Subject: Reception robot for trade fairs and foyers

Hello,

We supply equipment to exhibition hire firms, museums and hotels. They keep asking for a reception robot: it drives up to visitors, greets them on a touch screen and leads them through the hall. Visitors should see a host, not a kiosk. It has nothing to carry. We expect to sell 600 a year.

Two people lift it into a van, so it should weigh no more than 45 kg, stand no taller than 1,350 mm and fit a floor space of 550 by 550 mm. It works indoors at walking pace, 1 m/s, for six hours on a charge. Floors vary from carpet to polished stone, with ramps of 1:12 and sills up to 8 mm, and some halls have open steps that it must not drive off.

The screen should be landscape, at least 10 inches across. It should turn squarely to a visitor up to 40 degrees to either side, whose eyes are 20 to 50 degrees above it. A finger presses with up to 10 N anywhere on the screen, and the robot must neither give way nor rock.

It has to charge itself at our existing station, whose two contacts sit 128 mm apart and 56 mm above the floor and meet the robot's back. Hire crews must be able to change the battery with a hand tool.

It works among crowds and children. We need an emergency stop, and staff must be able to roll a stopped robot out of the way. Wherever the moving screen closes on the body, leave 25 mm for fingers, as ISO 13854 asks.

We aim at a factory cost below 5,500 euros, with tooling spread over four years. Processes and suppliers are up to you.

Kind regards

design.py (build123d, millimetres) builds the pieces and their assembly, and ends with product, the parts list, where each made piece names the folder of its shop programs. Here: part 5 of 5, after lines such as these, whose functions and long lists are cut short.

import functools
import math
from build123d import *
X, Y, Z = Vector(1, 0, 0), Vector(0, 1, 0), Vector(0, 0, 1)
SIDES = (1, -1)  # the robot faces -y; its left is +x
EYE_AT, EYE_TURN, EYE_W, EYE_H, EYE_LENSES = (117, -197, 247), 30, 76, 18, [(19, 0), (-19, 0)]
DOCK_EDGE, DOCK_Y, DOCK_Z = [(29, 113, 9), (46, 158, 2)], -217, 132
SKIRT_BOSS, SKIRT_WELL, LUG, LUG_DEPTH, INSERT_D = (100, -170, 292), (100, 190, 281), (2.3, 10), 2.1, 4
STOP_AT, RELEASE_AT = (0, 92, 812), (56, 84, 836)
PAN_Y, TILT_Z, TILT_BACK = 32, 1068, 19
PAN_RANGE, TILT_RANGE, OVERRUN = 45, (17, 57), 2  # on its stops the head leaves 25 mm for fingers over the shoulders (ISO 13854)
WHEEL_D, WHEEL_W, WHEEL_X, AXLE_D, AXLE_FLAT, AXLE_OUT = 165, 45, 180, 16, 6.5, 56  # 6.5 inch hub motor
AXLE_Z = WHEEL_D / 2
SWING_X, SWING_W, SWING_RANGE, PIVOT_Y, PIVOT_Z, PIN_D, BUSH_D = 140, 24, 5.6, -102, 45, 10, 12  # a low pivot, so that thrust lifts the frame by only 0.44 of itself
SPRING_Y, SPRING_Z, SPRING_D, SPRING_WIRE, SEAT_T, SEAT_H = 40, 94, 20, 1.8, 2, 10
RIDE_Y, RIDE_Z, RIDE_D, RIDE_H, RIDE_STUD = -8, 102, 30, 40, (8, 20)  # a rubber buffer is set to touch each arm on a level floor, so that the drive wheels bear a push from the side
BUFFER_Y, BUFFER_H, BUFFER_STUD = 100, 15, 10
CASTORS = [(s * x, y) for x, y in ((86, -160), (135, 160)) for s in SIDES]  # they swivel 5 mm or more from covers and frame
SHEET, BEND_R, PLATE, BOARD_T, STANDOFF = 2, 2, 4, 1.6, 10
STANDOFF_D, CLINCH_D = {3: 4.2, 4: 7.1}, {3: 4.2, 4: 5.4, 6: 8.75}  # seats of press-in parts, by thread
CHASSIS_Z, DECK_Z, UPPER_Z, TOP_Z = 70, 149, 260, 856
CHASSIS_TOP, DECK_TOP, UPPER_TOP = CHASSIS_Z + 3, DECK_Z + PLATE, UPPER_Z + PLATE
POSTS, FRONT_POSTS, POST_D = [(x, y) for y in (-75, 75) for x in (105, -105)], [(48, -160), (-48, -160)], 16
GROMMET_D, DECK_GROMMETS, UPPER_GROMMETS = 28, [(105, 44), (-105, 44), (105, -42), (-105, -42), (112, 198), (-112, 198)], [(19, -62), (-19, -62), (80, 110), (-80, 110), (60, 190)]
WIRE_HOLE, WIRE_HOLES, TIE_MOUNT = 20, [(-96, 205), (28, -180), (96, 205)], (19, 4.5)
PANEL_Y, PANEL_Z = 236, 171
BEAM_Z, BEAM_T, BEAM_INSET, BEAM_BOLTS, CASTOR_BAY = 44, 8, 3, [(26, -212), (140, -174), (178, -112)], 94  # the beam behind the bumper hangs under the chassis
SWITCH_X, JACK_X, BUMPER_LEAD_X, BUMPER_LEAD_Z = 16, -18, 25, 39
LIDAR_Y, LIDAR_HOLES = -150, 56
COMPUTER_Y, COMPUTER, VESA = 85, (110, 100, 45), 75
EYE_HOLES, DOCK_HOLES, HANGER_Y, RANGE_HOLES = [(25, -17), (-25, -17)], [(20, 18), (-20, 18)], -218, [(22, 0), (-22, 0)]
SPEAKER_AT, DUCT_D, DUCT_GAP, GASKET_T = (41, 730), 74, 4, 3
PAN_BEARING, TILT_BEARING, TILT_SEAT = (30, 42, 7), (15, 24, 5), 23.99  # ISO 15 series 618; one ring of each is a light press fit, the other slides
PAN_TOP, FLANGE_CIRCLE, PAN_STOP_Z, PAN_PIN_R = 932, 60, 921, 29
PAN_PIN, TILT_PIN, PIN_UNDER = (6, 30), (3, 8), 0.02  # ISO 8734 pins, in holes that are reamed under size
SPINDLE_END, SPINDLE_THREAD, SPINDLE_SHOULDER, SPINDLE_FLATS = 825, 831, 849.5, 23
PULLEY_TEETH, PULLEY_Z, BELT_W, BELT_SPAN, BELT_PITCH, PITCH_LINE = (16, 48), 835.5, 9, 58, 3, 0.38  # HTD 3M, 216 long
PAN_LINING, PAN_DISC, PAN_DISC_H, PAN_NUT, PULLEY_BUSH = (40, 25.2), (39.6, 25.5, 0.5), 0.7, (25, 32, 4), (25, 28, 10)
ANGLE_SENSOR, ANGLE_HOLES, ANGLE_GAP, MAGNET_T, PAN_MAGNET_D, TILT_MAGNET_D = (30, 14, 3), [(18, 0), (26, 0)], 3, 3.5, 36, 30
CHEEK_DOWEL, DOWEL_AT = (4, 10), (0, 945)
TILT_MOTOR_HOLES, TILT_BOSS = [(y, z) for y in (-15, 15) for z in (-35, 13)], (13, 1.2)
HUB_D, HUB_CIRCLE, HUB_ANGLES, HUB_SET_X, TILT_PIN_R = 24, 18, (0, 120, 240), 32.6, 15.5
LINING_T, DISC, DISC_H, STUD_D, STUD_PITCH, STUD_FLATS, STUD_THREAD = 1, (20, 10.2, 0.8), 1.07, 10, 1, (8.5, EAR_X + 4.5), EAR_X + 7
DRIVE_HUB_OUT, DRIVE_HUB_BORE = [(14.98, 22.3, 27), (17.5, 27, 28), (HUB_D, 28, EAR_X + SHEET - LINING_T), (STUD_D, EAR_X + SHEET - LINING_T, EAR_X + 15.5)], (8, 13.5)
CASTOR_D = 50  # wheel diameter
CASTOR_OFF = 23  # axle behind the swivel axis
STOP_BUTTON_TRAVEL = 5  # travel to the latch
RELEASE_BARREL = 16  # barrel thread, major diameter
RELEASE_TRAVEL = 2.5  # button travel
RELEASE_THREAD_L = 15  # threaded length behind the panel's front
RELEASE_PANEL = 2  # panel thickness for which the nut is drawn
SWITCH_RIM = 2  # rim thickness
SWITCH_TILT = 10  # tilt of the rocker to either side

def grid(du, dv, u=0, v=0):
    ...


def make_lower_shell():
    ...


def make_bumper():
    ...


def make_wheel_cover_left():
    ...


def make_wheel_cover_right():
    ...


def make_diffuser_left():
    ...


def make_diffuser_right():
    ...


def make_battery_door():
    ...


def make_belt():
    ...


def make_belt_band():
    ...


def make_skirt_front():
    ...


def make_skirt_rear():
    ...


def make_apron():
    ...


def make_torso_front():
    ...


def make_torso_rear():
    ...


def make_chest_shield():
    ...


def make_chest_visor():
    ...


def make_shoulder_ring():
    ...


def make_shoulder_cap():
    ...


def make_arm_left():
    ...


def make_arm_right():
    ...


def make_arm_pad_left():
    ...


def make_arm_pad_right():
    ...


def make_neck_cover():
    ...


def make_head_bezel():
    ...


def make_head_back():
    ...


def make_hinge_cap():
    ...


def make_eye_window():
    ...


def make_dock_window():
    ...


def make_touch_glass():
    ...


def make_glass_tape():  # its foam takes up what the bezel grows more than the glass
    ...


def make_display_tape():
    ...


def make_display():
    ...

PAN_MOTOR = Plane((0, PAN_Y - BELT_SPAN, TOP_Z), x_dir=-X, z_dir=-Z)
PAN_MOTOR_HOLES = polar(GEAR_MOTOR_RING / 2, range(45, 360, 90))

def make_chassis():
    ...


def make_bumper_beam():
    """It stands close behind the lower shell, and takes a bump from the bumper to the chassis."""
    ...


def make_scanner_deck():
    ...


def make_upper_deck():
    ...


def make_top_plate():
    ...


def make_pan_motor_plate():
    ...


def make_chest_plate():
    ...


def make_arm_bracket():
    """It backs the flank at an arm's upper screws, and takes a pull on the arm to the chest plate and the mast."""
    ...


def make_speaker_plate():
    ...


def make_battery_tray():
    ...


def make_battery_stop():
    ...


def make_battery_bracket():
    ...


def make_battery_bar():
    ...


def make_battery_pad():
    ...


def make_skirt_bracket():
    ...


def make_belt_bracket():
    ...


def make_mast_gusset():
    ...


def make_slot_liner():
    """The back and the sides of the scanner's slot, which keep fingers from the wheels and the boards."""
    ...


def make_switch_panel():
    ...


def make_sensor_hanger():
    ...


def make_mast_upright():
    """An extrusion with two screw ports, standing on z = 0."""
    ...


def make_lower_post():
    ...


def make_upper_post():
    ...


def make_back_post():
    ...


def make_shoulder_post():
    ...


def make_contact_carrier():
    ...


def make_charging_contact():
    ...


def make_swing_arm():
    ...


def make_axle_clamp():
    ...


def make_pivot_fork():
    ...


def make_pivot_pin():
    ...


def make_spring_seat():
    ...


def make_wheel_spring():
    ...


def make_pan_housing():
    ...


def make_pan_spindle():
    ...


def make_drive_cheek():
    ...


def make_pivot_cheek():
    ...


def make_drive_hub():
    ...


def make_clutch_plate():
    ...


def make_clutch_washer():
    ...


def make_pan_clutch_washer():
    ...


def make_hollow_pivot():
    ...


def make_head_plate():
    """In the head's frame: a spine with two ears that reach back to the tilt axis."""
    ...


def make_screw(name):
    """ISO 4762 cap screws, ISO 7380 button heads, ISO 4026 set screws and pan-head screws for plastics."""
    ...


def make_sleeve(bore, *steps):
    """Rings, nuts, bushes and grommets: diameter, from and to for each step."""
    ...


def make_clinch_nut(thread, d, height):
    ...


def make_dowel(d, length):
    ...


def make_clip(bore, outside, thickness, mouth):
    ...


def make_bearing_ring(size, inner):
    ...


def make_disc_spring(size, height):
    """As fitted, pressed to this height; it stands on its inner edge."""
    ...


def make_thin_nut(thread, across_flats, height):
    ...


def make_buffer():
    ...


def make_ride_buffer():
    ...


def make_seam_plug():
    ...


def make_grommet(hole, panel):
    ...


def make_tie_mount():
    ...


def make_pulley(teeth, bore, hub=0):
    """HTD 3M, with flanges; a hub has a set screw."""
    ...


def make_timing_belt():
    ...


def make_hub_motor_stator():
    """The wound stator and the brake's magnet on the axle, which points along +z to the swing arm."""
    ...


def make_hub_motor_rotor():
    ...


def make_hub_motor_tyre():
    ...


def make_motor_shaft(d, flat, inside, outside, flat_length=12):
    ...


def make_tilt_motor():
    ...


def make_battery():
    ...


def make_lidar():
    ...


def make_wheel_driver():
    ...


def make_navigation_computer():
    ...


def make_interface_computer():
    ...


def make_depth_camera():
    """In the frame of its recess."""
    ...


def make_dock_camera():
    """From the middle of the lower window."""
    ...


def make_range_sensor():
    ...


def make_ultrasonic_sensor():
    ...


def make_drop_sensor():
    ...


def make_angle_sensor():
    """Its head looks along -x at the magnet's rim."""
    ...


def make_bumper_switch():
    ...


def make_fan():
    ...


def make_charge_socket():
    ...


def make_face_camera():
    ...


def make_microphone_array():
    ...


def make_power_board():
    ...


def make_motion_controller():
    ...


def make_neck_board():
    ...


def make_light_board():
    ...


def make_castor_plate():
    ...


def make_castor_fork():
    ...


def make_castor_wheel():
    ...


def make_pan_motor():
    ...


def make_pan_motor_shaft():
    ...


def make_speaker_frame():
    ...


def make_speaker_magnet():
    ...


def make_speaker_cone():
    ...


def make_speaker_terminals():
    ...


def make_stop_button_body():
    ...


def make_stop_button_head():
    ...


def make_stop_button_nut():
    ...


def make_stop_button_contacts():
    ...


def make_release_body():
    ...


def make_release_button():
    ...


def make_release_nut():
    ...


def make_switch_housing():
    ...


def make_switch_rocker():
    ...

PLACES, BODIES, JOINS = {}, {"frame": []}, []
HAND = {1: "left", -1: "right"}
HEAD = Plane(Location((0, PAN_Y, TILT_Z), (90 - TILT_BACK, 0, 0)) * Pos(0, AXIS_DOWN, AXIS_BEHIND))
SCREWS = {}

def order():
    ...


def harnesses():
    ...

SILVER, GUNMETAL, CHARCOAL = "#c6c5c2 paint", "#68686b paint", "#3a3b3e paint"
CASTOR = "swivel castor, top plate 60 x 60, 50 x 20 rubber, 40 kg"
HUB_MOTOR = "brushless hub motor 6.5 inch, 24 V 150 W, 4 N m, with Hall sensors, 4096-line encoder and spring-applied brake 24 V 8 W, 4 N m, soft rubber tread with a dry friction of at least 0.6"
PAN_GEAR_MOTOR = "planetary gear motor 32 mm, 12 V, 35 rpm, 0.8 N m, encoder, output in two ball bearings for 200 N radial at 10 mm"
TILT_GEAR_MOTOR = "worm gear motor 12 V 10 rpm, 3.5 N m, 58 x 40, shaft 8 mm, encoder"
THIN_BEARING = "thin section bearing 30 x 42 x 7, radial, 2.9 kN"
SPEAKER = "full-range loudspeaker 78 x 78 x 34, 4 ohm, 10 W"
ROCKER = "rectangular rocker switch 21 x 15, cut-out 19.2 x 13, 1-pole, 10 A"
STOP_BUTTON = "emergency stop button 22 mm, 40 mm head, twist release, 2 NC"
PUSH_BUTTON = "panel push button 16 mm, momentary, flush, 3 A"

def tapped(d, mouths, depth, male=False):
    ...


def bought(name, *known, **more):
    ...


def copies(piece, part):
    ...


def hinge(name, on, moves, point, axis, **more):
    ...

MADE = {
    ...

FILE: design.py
    "Slot liner": ("aluminium 5052-H32", "black paint"),
    "Switch panel": ("steel DC01", "black paint"),
    "Battery pad": ("foam", "black foam"),
    "Mast upright": ("aluminium 6063-T6", "aluminium"),
    "Lower post": ("free-cutting steel 11SMnPb30", "zinc steel"),
    "Upper post": ("free-cutting steel 11SMnPb30", "zinc steel"),
    "Back post": ("aluminium 6061-T6", "aluminium"),
    "Shoulder post": ("aluminium 6061-T6", "aluminium"),
    "Swing arm": ("aluminium 6061-T6", "aluminium"),
    "Pivot fork": ("aluminium 6061-T6", "aluminium"),
    "Pan housing": ("aluminium 6061-T6", "aluminium"),
    "Pan spindle": ("aluminium 6061-T6", "aluminium"),
    "Drive cheek": ("aluminium 6061-T6", "aluminium"),
    "Pivot cheek": ("aluminium 6061-T6", "aluminium"),
    "Drive hub": ("stainless steel 303", "stainless steel"),
    "Hollow pivot": ("stainless steel 303", "stainless steel"),
    "Pivot pin": ("stainless steel 303", "stainless steel"),
    "Axle clamp": ("structural steel S355", "zinc steel"),
    "Spring seat": ("acetal (POM)", "black plastic"),
    "Wheel spring": ("spring steel", "blackened steel"),
    "Contact carrier": ("acetal (POM)", "black plastic"),
    "Charging contact": ("brass C360", "nickel"),
    "Power board": ("FR4", "green plastic"),
    "Motion controller": ("FR4", "green plastic"),
    "Neck board": ("FR4", "green plastic"),
    "Light board": ("FR4", "green plastic"),
    "Belt bracket": ("steel DC01", "zinc steel"),
    "Clutch plate": ("stainless steel 304", "stainless steel"),
    "Clutch washer": ("stainless steel 304", "stainless steel"),
    "Bumper beam": ("structural steel S355", "zinc steel"),
    "Arm bracket": ("steel DC01", "zinc steel"),
    "Pan motor plate": ("mild steel S235", "zinc steel"),
    "Pan clutch washer": ("stainless steel 304", "stainless steel"),
}

PLANNED = {"Drive hub": {"threads": [{"male": True, "d": STUD_D, "pitch": STUD_PITCH, "from": [0, 0, STUD_THREAD], "to": [0, 0, DRIVE_HUB_OUT[-1][2]]}]},
           "Pan spindle": {"threads": tapped(PAN_NUT[0], [(0, 0, SPINDLE_END)], Z * (SPINDLE_THREAD - SPINDLE_END), True)}}

BOUGHT = {
    "Castor plate": bought(CASTOR, "zinc steel", "zinc steel", 86),
    "Castor fork": bought(CASTOR, "zinc steel", "zinc steel", 93),
    "Castor wheel": bought(CASTOR, "rubber", "grey", 33),
    "Hub motor stator": bought(HUB_MOTOR, "steel", "steel", 1750),
    "Hub motor rotor": bought(HUB_MOTOR, "aluminium", "black paint", 1050),
    "Hub motor tyre": bought(HUB_MOTOR, "rubber", "black rubber", 420),
    "Pan motor": bought(PAN_GEAR_MOTOR, "steel", "zinc steel", 215, threads=tapped(3, [(*p, 0) for p in PAN_MOTOR_HOLES], -Z * 6)),
    "Pan motor shaft": bought(PAN_GEAR_MOTOR, "steel", "steel", 7),
    "Tilt motor": bought(TILT_GEAR_MOTOR, "zinc alloy", "zinc alloy", 400, threads=tapped(4, [(z, y, 0) for y, z in TILT_MOTOR_HOLES], -Z * 6)),
    "Tilt motor shaft": bought(TILT_GEAR_MOTOR, "steel", "steel", 19),
    "Pan bearing outer ring": bought(THIN_BEARING, "bearing steel", "ground steel", 15),
    "Pan bearing inner ring": bought(THIN_BEARING, "bearing steel", "ground steel", 10),
    "Tilt bearing outer ring": bought("BEARING 6802"),
    "Tilt bearing inner ring": bought("BEARING 6802"),
    "Spindle pulley": bought("timing pulley HTD 3M, 48 teeth, 9 mm belt, without hub, bore 28", "aluminium", "aluminium", 31),
    "Pulley bush": bought("wrapped plain bush ISO 3547, 25 x 28 x 10, PTFE-lined", "steel", "tin", 9),
    "Pan friction washer": bought("friction lining for torque limiters, 40 x 25.2 x 1", "phenolic laminate", "#5a4632 plastic", 1.2),
    "Pan disc spring": bought("disc spring for ball bearings, 39.6 x 25.5 x 0.5, free height 1.3, 110 N", "spring steel", "blackened steel", 2.8),
    "Spindle nut with thread lock": bought("thin lock nut M25 x 1.5, 32 across flats", "steel", "zinc steel", 13, threads=tapped(PAN_NUT[0], [(0, 0, 0)], Z * PAN_NUT[2])),
    "Pan magnet": bought("ring magnet 36 x 30 x 3.5, bonded NdFeB, magnetised across", "NdFeB", "black paint", 6.5),
    "Tilt magnet": bought("ring magnet 30 x 24 x 3.5, bonded NdFeB, magnetised across", "NdFeB", "black paint", 5.3),
    "Angle sensor": bought("absolute magnetic angle sensor, side-shaft, 12 bit, PWM, 3.3 V, with lead", "PBT-GF30", "black plastic", 3),
    "Motor pulley": bought("timing pulley HTD 3M, 16 teeth, 9 mm belt, bore 6", "aluminium", "aluminium", 7, threads=tapped(3, [(8, 0, BELT_W + 5)], -X * 5)),
    "Timing belt": bought("timing belt HTD 3M, 9 wide, endless, 216 long, 72 teeth", "rubber", "black rubber", 4.7, flexible=True),
    "Pivot bush": bought("flanged polymer bush 10 x 12 x 10", "acetal (POM)", "dark grey plastic", 1),
    "Rubber buffer": bought("rubber stop buffer 15 x 15, domed, stud M4 x 10", "rubber", "black rubber", 5, threads=tapped(4, [(0, 0, 0)], -Z * BUFFER_STUD, True)),
    "Ride buffer": bought("rubber buffer 30 x 40, 70 Shore A, 110 N/mm, stud M8 x 20", "rubber", "black rubber", 48, threads=tapped(RIDE_STUD[0], [(0, 0, RIDE_H)], Z * RIDE_STUD[1], True)),
    "Buffer nut": bought("ISO4035 M8"),
    "Beam spacer": bought("round steel spacer 16 x 6.4 x 18", "mild steel", "zinc steel", 24),
    "Grommet": bought("rubber grommet for a 28 mm hole, 28 x 23, 4 mm panel", "rubber", "black rubber", 3, flexible=True),
    "Small grommet": bought("rubber grommet for a 20 mm hole, 20 x 15, 3 mm panel", "rubber", "black rubber", 2.2, flexible=True),
    "Tie mount": bought("self-adhesive cable tie mount 19 x 19", "PA6", "black plastic", 0.7),
    "Spindle circlip": bought("external circlip DIN 471, 30 x 1.5", "spring steel", "blackened steel", 3, flexible=True),
    "Pin clip": bought("DIN6799 8"),
    "Pan stop pin": bought("hardened dowel pin 6 m6 x 30, steel, ISO 8734", "hardened steel, 60 HRC", "ground steel", 6.7),
    "Tilt stop pin": bought("hardened dowel pin 3 m6 x 8, steel, ISO 8734", "hardened steel, 60 HRC", "ground steel", 0.44),
    "Cheek dowel": bought("hardened dowel pin 4 m6 x 10, steel, ISO 8734", "hardened steel, 60 HRC", "ground steel", 1),
    "Friction washer": bought("friction lining for torque limiters, 24 x 10.2 x 1", "phenolic laminate", "#5a4632 plastic", 0.7),
    "Disc spring": bought("disc spring DIN 2093 B 20, 20 x 10.2 x 0.8, free height 1.35", "spring steel", "blackened steel", 1.5),
    "Clutch nut with thread lock": bought("ISO4035 M10x1"),
    "Speaker gasket": bought("self-adhesive foam speaker gasket 77 x 71 x 3", "foam", "black foam", 0.3),
    "Seam plug": bought("push-in blanking plug for a 4 mm hole, head 9", "PA6", "#c6c5c2 plastic", 0.1),
    "Large washer M3": bought("large or penny washer ISO7093 M3, 9 x 0.8, zinc steel", "mild steel", "zinc steel", 0.35),
    "Large washer M4": bought("large or penny washer ISO7093 M4, 12 x 1, zinc steel", "mild steel", "zinc steel", 0.8),
    "Clinch nut": bought("CLINCH M6"),
    "Clinch nut M4": bought("CLINCH M4"),
    "Clinch nut M3": bought("CLINCH M3"),
    "Tray standoff": bought("STANDOFF M4x8"),
    "Board standoff": bought("STANDOFF M3x10"),
    "Head standoff": bought("STANDOFF M3x5"),
    "Main switch": bought(ROCKER, "pa66", "black plastic", 2.8),
    "Main switch rocker": bought(ROCKER, "pa66", "black plastic", 0.9),
    "Charge socket": bought("JACK 5.5x2.1"),
    "Socket nut": bought("ISO4035 M8x1"),
    "Battery": bought("LiFePO4 battery pack 25.6 V 20 Ah, with protection board, thermistor, CAN gauge and pull strap", "ABS", "blue plastic", 4600),
    "Lidar scanner": bought("2D lidar scanner 77 x 77 x 39, 25 m, 5 V 2 W", "PC", "black plastic", 190, threads=tapped(3, [(*p, 0) for p in grid(LIDAR_HOLES, LIDAR_HOLES)], Z * 6)),
    "Wheel driver": bought("dual hub motor servo driver 24 V, 2 x 15 A, CAN", "aluminium", "black paint", 420),
    "Navigation computer": bought("fanless box computer 12 V 15 W, with Wi-Fi aerials", "aluminium", "dark grey paint", 600, threads=tapped(4, [(*p, 0) for p in grid(VESA, VESA)], Z * 8)),
    "Interface computer": bought("Android single-board computer 12 V 6 W, with Wi-Fi and 2 x 10 W amplifier", "FR4", "green plastic", 60),
    "Display": bought("12 inch LCD panel, 30-pin eDP, 5 W", "glass", "#123fb4 plastic", 330),
    "Touch glass": bought("capacitive touch cover glass 284 x 200 x 1.1, with its controller on the tail", "glass", "clear", 155),
    "Glass tape": bought("double-sided acrylic foam tape 0.5, die-cut frame 284 x 200", "foam", "black foam", 6),
    "Display tape": bought("double-sided foam tape 4 x 0.5", "foam", "black foam", 1),
    "Hub screw with thread lock": bought("ISO7380 M3x8"),
    "Seam insert": bought("knurled brass insert M3 with flange", "brass", "brass", 0.3, threads=tapped(3, [(0, 0, -2.4)], -Z * 3.6)),
    "Face camera": bought("USB camera module with light sensor, 5 V 1 W", "FR4", "black plastic", 4),
    "Microphone array": bought("four-microphone array with foam gasket", "FR4", "green plastic", 4),
    "Depth camera": bought("depth camera, USB-C, 5 V 2 W", "aluminium", "black paint", 60, threads=tapped(3, [(u, UPPER_Z - EYE_AT[2], w) for u, w in EYE_HOLES], -Y * 5)),
    "Dock camera": bought("USB camera with four infrared lamps, 5 V 1.5 W", "ABS", "dark grey plastic", 40, threads=tapped(3, [(*p, DECK_Z - DOCK_Z) for p in DOCK_HOLES], -Z * 6)),
    "Range sensor": bought("infrared line range sensor, 1 m, 85 degree fan, 5 V 0.5 W", "PC", "#1c1012 plastic", 30, threads=tapped(3, [(u, 0, 0) for u, _ in RANGE_HOLES], -Y * 6)),
    "Ultrasonic sensor": bought("ultrasonic sensor, push-in, 20 mm, 5 V", "ABS", SILVER, 12),
    "Drop sensor": bought("infrared drop sensor 5 V", "ABS", "black plastic", 4),
    "Bumper switch": bought("self-adhesive ribbon switch 14 x 3, 470 long, with 8k2 end resistor", "PVC", "yellow plastic", 33),
    "Fan": bought("axial fan 60 x 60 x 15, 12 V 1.6 W, 28 m3/h", "PBT-GF30", "black plastic", 41),
    "Speaker frame": bought(SPEAKER, "zinc steel", "zinc steel", 112),
    "Speaker magnet": bought(SPEAKER, "hard ferrite", "black ferrite", 62),
    "Speaker cone": bought(SPEAKER, "paper", "black paper", 3, flexible=True),
    "Speaker terminals": bought(SPEAKER, "tinned brass on fibre board", "tin", 0.5),
    "Emergency stop body": bought(STOP_BUTTON, "PA6", "yellow plastic", 14, threads=tapped(22, [(0, 0, -0.5)], -Z * 12.5, True)),
    "Emergency stop head": bought(STOP_BUTTON, "PA6", "red plastic", 14),
    "Emergency stop nut": bought(STOP_BUTTON, "PA6", "grey plastic", 4, threads=tapped(22, [(0, 0, -8)], Z * 6)),
    "Emergency stop contacts": bought(STOP_BUTTON, "PA6", "grey plastic", 28),
    "Brake release body": bought(PUSH_BUTTON, "stainless steel", "stainless steel", 13.7, threads=tapped(RELEASE_BARREL, [(0, 0, 0)], -Z * RELEASE_THREAD_L, True)),
    "Brake release button": bought(PUSH_BUTTON, "stainless steel", "stainless steel", 2.3),
    "Brake release nut": bought(PUSH_BUTTON, "brass", "nickel", 2.4, threads=tapped(RELEASE_BARREL, [(0, 0, -RELEASE_PANEL)], -Z * 3)),
}

if __name__ == "__main__":
    assembly = Compound(children=[
        *copies("Lower shell", make_lower_shell()),  # Lower shell
        *copies("Bumper", make_bumper()),  # Bumper
        *copies("Wheel cover left", make_wheel_cover_left()),  # Wheel cover left
        *copies("Wheel cover right", make_wheel_cover_right()),  # Wheel cover right
        *copies("Diffuser left", make_diffuser_left()),  # Diffuser left
        *copies("Diffuser right", make_diffuser_right()),  # Diffuser right
        *copies("Battery door", make_battery_door()),  # Battery door
        *copies("Belt", make_belt()),  # Belt
        *copies("Belt band", make_belt_band()),  # Belt band
        *copies("Skirt front", make_skirt_front()),  # Skirt front
        *copies("Skirt rear", make_skirt_rear()),  # Skirt rear
        *copies("Apron", make_apron()),  # Apron
        *copies("Torso front", make_torso_front()),  # Torso front
        *copies("Torso rear", make_torso_rear()),  # Torso rear
        *copies("Chest shield", make_chest_shield()),  # Chest shield
        *copies("Chest visor", make_chest_visor()),  # Chest visor
        *copies("Shoulder ring", make_shoulder_ring()),  # Shoulder ring
        *copies("Shoulder cap", make_shoulder_cap()),  # Shoulder cap
        *copies("Arm left", make_arm_left()),  # Arm left
        *copies("Arm right", make_arm_right()),  # Arm right
        *copies("Arm pad left", make_arm_pad_left()),  # Arm pad left
        *copies("Arm pad right", make_arm_pad_right()),  # Arm pad right
        *copies("Neck cover", make_neck_cover()),  # Neck cover
        *copies("Head bezel", make_head_bezel()),  # Head bezel
        *copies("Head back", make_head_back()),  # Head back
        *copies("Hinge cap", make_hinge_cap()),  # Hinge cap
        *copies("Eye window", make_eye_window()),  # Eye window
        *copies("Dock window", make_dock_window()),  # Dock window
        *copies("Chassis", make_chassis()),  # Chassis
        *copies("Scanner deck", make_scanner_deck()),  # Scanner deck
        *copies("Upper deck", make_upper_deck()),  # Upper deck
        *copies("Top plate", make_top_plate()),  # Top plate
        *copies("Chest plate", make_chest_plate()),  # Chest plate
        *copies("Speaker plate", make_speaker_plate()),  # Speaker plate
        *copies("Battery tray", make_battery_tray()),  # Battery tray
        *copies("Battery stop", make_battery_stop()),  # Battery stop
        *copies("Battery bracket", make_battery_bracket()),  # Battery bracket
        *copies("Skirt bracket", make_skirt_bracket()),  # Skirt bracket
        *copies("Mast gusset", make_mast_gusset()),  # Mast gusset
        *copies("Sensor hanger", make_sensor_hanger()),  # Sensor hanger
        *copies("Head plate", make_head_plate()),  # Head plate
        *copies("Battery bar", make_battery_bar()),  # Battery bar
        *copies("Slot liner", make_slot_liner()),  # Slot liner
        *copies("Switch panel", make_switch_panel()),  # Switch panel
        *copies("Battery pad", make_battery_pad()),  # Battery pad
        *copies("Mast upright", make_mast_upright()),  # Mast upright
        *copies("Lower post", make_lower_post()),  # Lower post
        *copies("Upper post", make_upper_post()),  # Upper post
        *copies("Back post", make_back_post()),  # Back post
        *copies("Shoulder post", make_shoulder_post()),  # Shoulder post
        *copies("Swing arm", make_swing_arm()),  # Swing arm
        *copies("Pivot fork", make_pivot_fork()),  # Pivot fork

        *copies("Pan housing", make_pan_housing()),  # Pan housing
        *copies("Pan spindle", make_pan_spindle()),  # Pan spindle
        *copies("Drive cheek", make_drive_cheek()),  # Drive cheek
        *copies("Pivot cheek", make_pivot_cheek()),  # Pivot cheek
        *copies("Drive hub", make_drive_hub()),  # Drive hub
        *copies("Hollow pivot", make_hollow_pivot()),  # Hollow pivot
        *copies("Pivot pin", make_pivot_pin()),  # Pivot pin
        *copies("Axle clamp", make_axle_clamp()),  # Axle clamp
        *copies("Spring seat", make_spring_seat()),  # Spring seat
        *copies("Wheel spring", make_wheel_spring()),  # Wheel spring
        *copies("Contact carrier", make_contact_carrier()),  # Contact carrier
        *copies("Charging contact", make_charging_contact()),  # Charging contact
        *copies("Power board", make_power_board()),  # Power board
        *copies("Motion controller", make_motion_controller()),  # Motion controller
        *copies("Neck board", make_neck_board()),  # Neck board
        *copies("Light board", make_light_board()),  # Light board
        *copies("Belt bracket", make_belt_bracket()),  # Belt bracket
        *copies("Clutch plate", make_clutch_plate()),  # Clutch plate
        *copies("Clutch washer", make_clutch_washer()),  # Clutch washer
        *copies("Bumper beam", make_bumper_beam()),  # Bumper beam
        *copies("Arm bracket", make_arm_bracket()),  # Arm bracket
        *copies("Pan motor plate", make_pan_motor_plate()),  # Pan motor plate
        *copies("Pan clutch washer", make_pan_clutch_washer()),  # Pan clutch washer
        *copies("Castor plate", make_castor_plate()),  # Castor plate
        *copies("Castor fork", make_castor_fork()),  # Castor fork
        *copies("Castor wheel", make_castor_wheel()),  # Castor wheel
        *copies("Hub motor stator", make_hub_motor_stator()),  # Hub motor stator
        *copies("Hub motor rotor", make_hub_motor_rotor()),  # Hub motor rotor
        *copies("Hub motor tyre", make_hub_motor_tyre()),  # Hub motor tyre
        *copies("Pan motor", make_pan_motor()),  # Pan motor
        *copies("Pan motor shaft", make_pan_motor_shaft()),  # Pan motor shaft
        *copies("Tilt motor", make_tilt_motor()),  # Tilt motor
        *copies("Tilt motor shaft", make_motor_shaft(8, 7, 29.9, 15)),  # Tilt motor shaft
        *copies("Pan bearing outer ring", make_bearing_ring(PAN_BEARING, False)),  # Pan bearing outer ring
        *copies("Pan bearing inner ring", make_bearing_ring(PAN_BEARING, True)),  # Pan bearing inner ring
        *copies("Tilt bearing outer ring", make_bearing_ring(TILT_BEARING, False)),  # Tilt bearing outer ring
        *copies("Tilt bearing inner ring", make_bearing_ring(TILT_BEARING, True)),  # Tilt bearing inner ring
        *copies("Spindle pulley", make_pulley(PULLEY_TEETH[1], PULLEY_BUSH[1])),  # Spindle pulley
        *copies("Pulley bush", make_sleeve(PULLEY_BUSH[0] + 0.03, (PULLEY_BUSH[1] + 0.04, 0, PULLEY_BUSH[2]))),  # Pulley bush
        *copies("Pan friction washer", make_sleeve(PAN_LINING[1], (PAN_LINING[0], 0, LINING_T))),  # Pan friction washer
        *copies("Pan disc spring", make_disc_spring(PAN_DISC, PAN_DISC_H)),  # Pan disc spring
        *copies("Spindle nut with thread lock", make_thin_nut(*PAN_NUT)),  # Spindle nut with thread lock
        *copies("Pan magnet", make_sleeve(PAN_BEARING[0] + 0.05, (PAN_MAGNET_D, 0, MAGNET_T))),  # Pan magnet
        *copies("Tilt magnet", make_sleeve(HUB_D + 0.05, (TILT_MAGNET_D, 0, MAGNET_T))),  # Tilt magnet
        *copies("Angle sensor", make_angle_sensor()),  # Angle sensor
        *copies("Motor pulley", make_pulley(PULLEY_TEETH[0], 6, 16)),  # Motor pulley
        *copies("Timing belt", make_timing_belt()),  # Timing belt
        *copies("Pivot bush", make_sleeve(PIN_D + 0.04, (BUSH_D + 0.05, -9, 0), (18, 0, 1))),  # Pivot bush
        *copies("Rubber buffer", make_buffer()),  # Rubber buffer
        *copies("Ride buffer", make_ride_buffer()),  # Ride buffer
        *copies("Buffer nut", make_thin_nut(RIDE_STUD[0], 13, 4)),  # Buffer nut
        *copies("Beam spacer", make_sleeve(6.4, (POST_D, 0, CHASSIS_Z - BEAM_Z - BEAM_T))),  # Beam spacer
        *copies("Grommet", make_grommet(GROMMET_D, PLATE)),  # Grommet
        *copies("Small grommet", make_grommet(WIRE_HOLE, CHASSIS_TOP - CHASSIS_Z)),  # Small grommet
        *copies("Tie mount", make_tie_mount()),  # Tie mount
        *copies("Spindle circlip", make_clip(28.6, 33.6, 1.5, 4)),  # Spindle circlip
        *copies("Pin clip", make_clip(8, 16, 1, 6.6)),  # Pin clip
        *copies("Pan stop pin", make_dowel(*PAN_PIN)),  # Pan stop pin
        *copies("Tilt stop pin", make_dowel(*TILT_PIN)),  # Tilt stop pin
        *copies("Cheek dowel", make_dowel(*CHEEK_DOWEL)),  # Cheek dowel
        *copies("Friction washer", make_sleeve(DISC[1], (HUB_D, 0, LINING_T))),  # Friction washer
        *copies("Disc spring", make_disc_spring(DISC, DISC_H)),  # Disc spring
        *copies("Clutch nut with thread lock", make_thin_nut(STUD_D, 16, 5)),  # Clutch nut with thread lock
        *copies("Speaker gasket", make_sleeve(DUCT_D - 3, (DUCT_D + 3, 0, GASKET_T))),  # Speaker gasket
        *copies("Seam plug", make_seam_plug()),  # Seam plug
        *copies("Large washer M3", make_sleeve(3.2, (9, 0, 0.8))),  # Large washer M3
        *copies("Large washer M4", make_sleeve(4.3, (12, 0, 1))),  # Large washer M4
        *copies("Clinch nut", make_clinch_nut(6, 11, 4)),  # Clinch nut
        *copies("Clinch nut M4", make_clinch_nut(4, 7.9, 2)),  # Clinch nut M4
        *copies("Clinch nut M3", make_clinch_nut(3, 6.3, 1.5)),  # Clinch nut M3
        *copies("Tray standoff", make_sleeve(4, (STANDOFF_D[4], 0, 8))),  # Tray standoff
        *copies("Board standoff", make_sleeve(3, (STANDOFF_D[3], 0, STANDOFF))),  # Board standoff
        *copies("Head standoff", make_sleeve(3, (STANDOFF_D[3], 0, 5))),  # Head standoff
        *copies("Main switch", make_switch_housing()),  # Main switch
        *copies("Main switch rocker", make_switch_rocker()),  # Main switch rocker
        *copies("Charge socket", make_charge_socket()),  # Charge socket
        *copies("Socket nut", make_thin_nut(8, 13, 4)),  # Socket nut
        *copies("Battery", make_battery()),  # Battery
        *copies("Lidar scanner", make_lidar()),  # Lidar scanner
        *copies("Wheel driver", make_wheel_driver()),  # Wheel driver
        *copies("Navigation computer", make_navigation_computer()),  # Navigation computer
        *copies("Interface computer", make_interface_computer()),  # Interface computer
        *copies("Display", make_display()),  # Display
        *copies("Touch glass", make_touch_glass()),  # Touch glass
        *copies("Glass tape", make_glass_tape()),  # Glass tape
        *copies("Display tape", make_display_tape()),  # Display tape
        *copies("Hub screw with thread lock", make_screw("ISO7380 M3x8")),  # Hub screw with thread lock
        *copies("Seam insert", make_sleeve(3, (6, -6, -5), (INSERT_D + 0.08, -5, -2.4))),  # Seam insert
        *copies("Face camera", make_face_camera()),  # Face camera
        *copies("Microphone array", make_microphone_array()),  # Microphone array
        *copies("Depth camera", make_depth_camera()),  # Depth camera
        *copies("Dock camera", make_dock_camera()),  # Dock camera
        *copies("Range sensor", make_range_sensor()),  # Range sensor
        *copies("Ultrasonic sensor", make_ultrasonic_sensor()),  # Ultrasonic sensor
        *copies("Drop sensor", make_drop_sensor()),  # Drop sensor
        *copies("Bumper switch", make_bumper_switch()),  # Bumper switch
        *copies("Fan", make_fan()),  # Fan
        *copies("Speaker frame", make_speaker_frame()),  # Speaker frame
        *copies("Speaker magnet", make_speaker_magnet()),  # Speaker magnet
        *copies("Speaker cone", make_speaker_cone()),  # Speaker cone
        *copies("Speaker terminals", make_speaker_terminals()),  # Speaker terminals
        *copies("Emergency stop body", make_stop_button_body()),  # Emergency stop body
        *copies("Emergency stop head", make_stop_button_head()),  # Emergency stop head
        *copies("Emergency stop nut", make_stop_button_nut()),  # Emergency stop nut
        *copies("Emergency stop contacts", make_stop_button_contacts()),  # Emergency stop contacts
        *copies("Brake release body", make_release_body()),  # Brake release body
        *copies("Brake release button", make_release_button()),  # Brake release button
        *copies("Brake release nut", make_release_nut()),  # Brake release nut
        *copies("Set screw M3x6 with thread lock", make_screw("ISO4026 M3x6")),  # Set screw M3x6 with thread lock
        *copies("Set screw M5x8 with thread lock", make_screw("ISO4026 M5x8")),  # Set screw M5x8 with thread lock
        *copies("Set screw M6x25 with thread lock", make_screw("ISO4026 M6x25")),  # Set screw M6x25 with thread lock
        *copies("Cap screw M4x12", make_screw("ISO4762 M4x12")),  # Cap screw M4x12
        *copies("Cap screw M4x12 with thread lock", make_screw("ISO4762 M4x12")),  # Cap screw M4x12 with thread lock
        *copies("Cap screw M4x50", make_screw("ISO4762 M4x50")),  # Cap screw M4x50
        *copies("Cap screw M5x6", make_screw("ISO4762 M5x6")),  # Cap screw M5x6
        *copies("Cap screw M6x16", make_screw("ISO4762 M6x16")),  # Cap screw M6x16
        *copies("Cap screw M6x20 with thread lock", make_screw("ISO4762 M6x20")),  # Cap screw M6x20 with thread lock
        *copies("Cap screw M6x30", make_screw("ISO4762 M6x30")),  # Cap screw M6x30
        *copies("Button screw M3x6", make_screw("ISO7380 M3x6")),  # Button screw M3x6
        *copies("Button screw M3x8", make_screw("ISO7380 M3x8")),  # Button screw M3x8
        *copies("Button screw M4x10", make_screw("ISO7380 M4x10")),  # Button screw M4x10
        *copies("Button screw M4x12", make_screw("ISO7380 M4x12")),  # Button screw M4x12
        *copies("Button screw M4x12 with thread lock", make_screw("ISO7380 M4x12")),  # Button screw M4x12 with thread lock
        *copies("Button screw M4x16 with thread lock", make_screw("ISO7380 M4x16")),  # Button screw M4x16 with thread lock
        *copies("Button screw M4x20", make_screw("ISO7380 M4x20")),  # Button screw M4x20
        *copies("Button screw M4x8", make_screw("ISO7380 M4x8")),  # Button screw M4x8
        *copies("Button screw M4x8 with thread lock", make_screw("ISO7380 M4x8")),  # Button screw M4x8 with thread lock
        *copies("Button screw M6x10 with thread lock", make_screw("ISO7380 M6x10")),  # Button screw M6x10 with thread lock
        *copies("Button screw M6x16", make_screw("ISO7380 M6x16")),  # Button screw M6x16
        *copies("Plastics screw 2.2x6.5", make_screw("TAPPING 2.2x6.5")),  # Plastics screw 2.2x6.5
        *copies("Plastics screw 2.9x9.5", make_screw("TAPPING 2.9x9.5")),  # Plastics screw 2.9x9.5
        *copies("Plastics screw 3.5x9.5", make_screw("TAPPING 3.5x9.5")),  # Plastics screw 3.5x9.5
        *copies("Plastics screw 4.2x16", make_screw("TAPPING 4.2x16")),  # Plastics screw 4.2x16
    ])

    product = {
        "name": "Reception service robot with screen",
        "yearly": 600,
        "pieces": {**{name: {"folder": name.lower().replace(" ", "_"), "material": material, "finish": finish, **PLANNED.get(name, {})} for name, (material, finish) in MADE.items()},
                   **BOUGHT, **{name: bought(size) for name, size in SCREWS.items()}},
        "bodies": BODIES,
        "joins": JOINS,
        "joints": [
            # On a flat floor the arms stand at 0; the coil springs drop them into a dip, and a jolt lifts them into the ride buffers.
            *[hinge(f"{HAND[s]} suspension", "frame", f"{HAND[s]} swing arm", (s * SWING_X, PIVOT_Y, PIVOT_Z), X, range=[-SWING_RANGE, SWING_RANGE]) for s in SIDES],
            *[hinge(f"{HAND[s]} wheel", f"{HAND[s]} swing arm", f"{HAND[s]} wheel", (s * WHEEL_X, 0, AXLE_Z), X) for s in SIDES],
            *[hinge(f"castor swivel {k}", "frame", f"castor fork {k}", (x, y, CHASSIS_Z), Z) for k, (x, y) in enumerate(CASTORS, 1)],
            *[hinge(f"castor wheel {k}", f"castor fork {k}", f"castor wheel {k}", (x, y + CASTOR_OFF, CASTOR_D / 2), X) for k, (x, y) in enumerate(CASTORS, 1)],
            # The head's ranges are the controller's, read from the angle sensors. Pins on the head's side of the clutches stop both axes 2 degrees further on.
            hinge("head pan", "frame", "neck", (0, PAN_Y, PAN_TOP), Z, range=[-PAN_RANGE, PAN_RANGE]),
            hinge("pan motor", "frame", "pan motor shaft", PAN_MOTOR.origin, Z),
            hinge("head tilt", "neck", "head", (0, PAN_Y, TILT_Z), -X, range=[a - TILT_BACK for a in TILT_RANGE]),
            {"name": "stop button", "type": "slide", "on": "frame", "moves": "stop button", "at": STOP_AT, "axis": -Y, "range": [0, STOP_BUTTON_TRAVEL]},
            {"name": "brake release", "type": "slide", "on": "frame", "moves": "release button", "at": RELEASE_AT, "axis": -Y, "range": [0, RELEASE_TRAVEL]},
            hinge("main switch", "frame", "rocker", (SWITCH_X, PANEL_Y + SWITCH_RIM / 2, PANEL_Z), -Z, range=[0, 2 * SWITCH_TILT])],
        "stops": [{"joint": f"{HAND[s]} suspension", "at": way * SWING_RANGE, "between": [f"Swing arm-{k}", f"Rubber buffer-{k + way + 1}"]}
                  for k, s in enumerate(SIDES, 1) for way in SIDES],
        "bends": [[f"Ride buffer-{k}", f"Swing arm-{k}"] for k in (1, 2)],
        "couples": [{"follows": "pan motor", "drive": "head pan", "between": ["Motor pulley-1", "Spindle pulley-1"], "belt": "Timing belt-1"}],
        "springs": [{"copy": f"Wheel spring-{k}", "from": ["frame", (s * SWING_X, SPRING_Y, DECK_Z - SEAT_T)],
                     "to": [f"{HAND[s]} swing arm", (s * SWING_X, SPRING_Y, SPRING_Z + SEAT_T)]} for k, s in enumerate(SIDES, 1)],
        "drives": [
            *[{"joint": f"{HAND[s]} wheel", "by": [f"Hub motor stator-{k}", f"Hub motor rotor-{k}"], "rated": 4, "peak": 10, "speed": 695, "brake": True} for k, s in enumerate(SIDES, 1)],
            {"joint": "head pan", "by": ["Pan motor-1", "Pan motor shaft-1"], "rated": 1.5, "peak": 1.8, "speed": 60},  # through 3:1; the current limit stalls the motor before the clutch slips
            {"joint": "head tilt", "by": ["Tilt motor-1", "Tilt motor shaft-1"], "rated": 2.5, "peak": 2.7, "speed": 40}],  # the worm locks itself; the motor stalls before the clutch slips
        "rolls": {"along": -Y, "wheels": [[f"{HAND[s]} wheel", f"Hub motor tyre-{k}"] for k, s in enumerate(SIDES, 1)]
                  + [[f"castor wheel {k}", f"Castor wheel-{k}"] for k in range(1, 5)]},
        # Rails. VBAT: the battery, 25.6 V, 15 A, charged through the dock lead or the charger lead, each behind a 7 A fuse and diodes. The motion controller reads
        # both inputs, and keeps the relays open while the hand charger is in; the pack reports current, charge and temperature by its data lead.
        # VDRIVE: VBAT through a 15 A fuse and two relays in series, 12 A, for the wheel driver; the second closes once 50 ohms have charged the driver's bus.
        # V24: VBAT through a 5 A fuse and the main switch, for three converters:
        # +12V, 1.7 A of 3 (navigation computer, fans, lights); +5V, 0.6 A of 3 (motion controller, floor and range sensors);
        # +12VH, at most 4.5 A of 5 (head computer, display and camera 1.0, amplifier 1.9, pan 0.64, tilt 0.94).
        # Hub motors with their encoders: wheel driver, by the motor leads; it is commanded over the drive CAN. Their brakes, 0.7 A: the power board, by the same leads.
        # Pan and tilt motors with their encoders: the neck board's two bridges, by their leads; the angle sensors: its timer inputs, by the angle leads.
        # Drop sensors, sonar and bumper: motion controller, by the floor loom; range sensors: by their leads. Fans and
        # lights: its two MOSFETs, by their leads. Scanner and cameras: the computers' USB. Speakers: the interface computer, by the head loom and the speaker lead.
        # Stop button, by the stop tail and lead, in two channels. STOP_B, by the power trunk on the right mast, feeds the wheel driver's enable and the first relay, and
        # the neck board reads it. VMOTOR feeds the head's motors and, as STOP_C by the stop return on the left mast, the second relay; the motion controller reads it.
        # Either relay drops half a second after its channel, and without VDRIVE the brakes' springs hold the wheels. The motion controller closes them again only after
        # a touch on the screen, and not if the channels have disagreed or the voltage behind either relay shows it welded.
        # Brake release button, by the stop tail, lead and return: VPUSH is VBAT through a 1.5 A fuse ahead of main switch and relays. While the button is held, VFREE
        # lifts both brakes, with the robot stopped, off or on its charger. It shuts down with a tenth of its charge left, which is three hours of this.
        "harnesses": harnesses(),
        "order": order(),
        "show": [{"light": True, "seconds": 0.3}, {"move": {"roll": 400}, "seconds": 1.5}, {"move": {"head pan": 35, "head tilt": 18}, "seconds": 1},
                 {"move": {"head pan": -35}, "seconds": 1.4}, {"move": {"head pan": 0, "head tilt": 32}, "seconds": 1}, {"move": {"head tilt": 0}, "seconds": 1.2}],
        "spec": {"grams": 40000,
                 "volts": 25.6, "watts": 65, "run_hours": 6,
                 "loads": [{"on": "Touch glass-1", "newtons": 10, "way": -HEAD.z_dir, "at": HEAD.origin}]},
    }
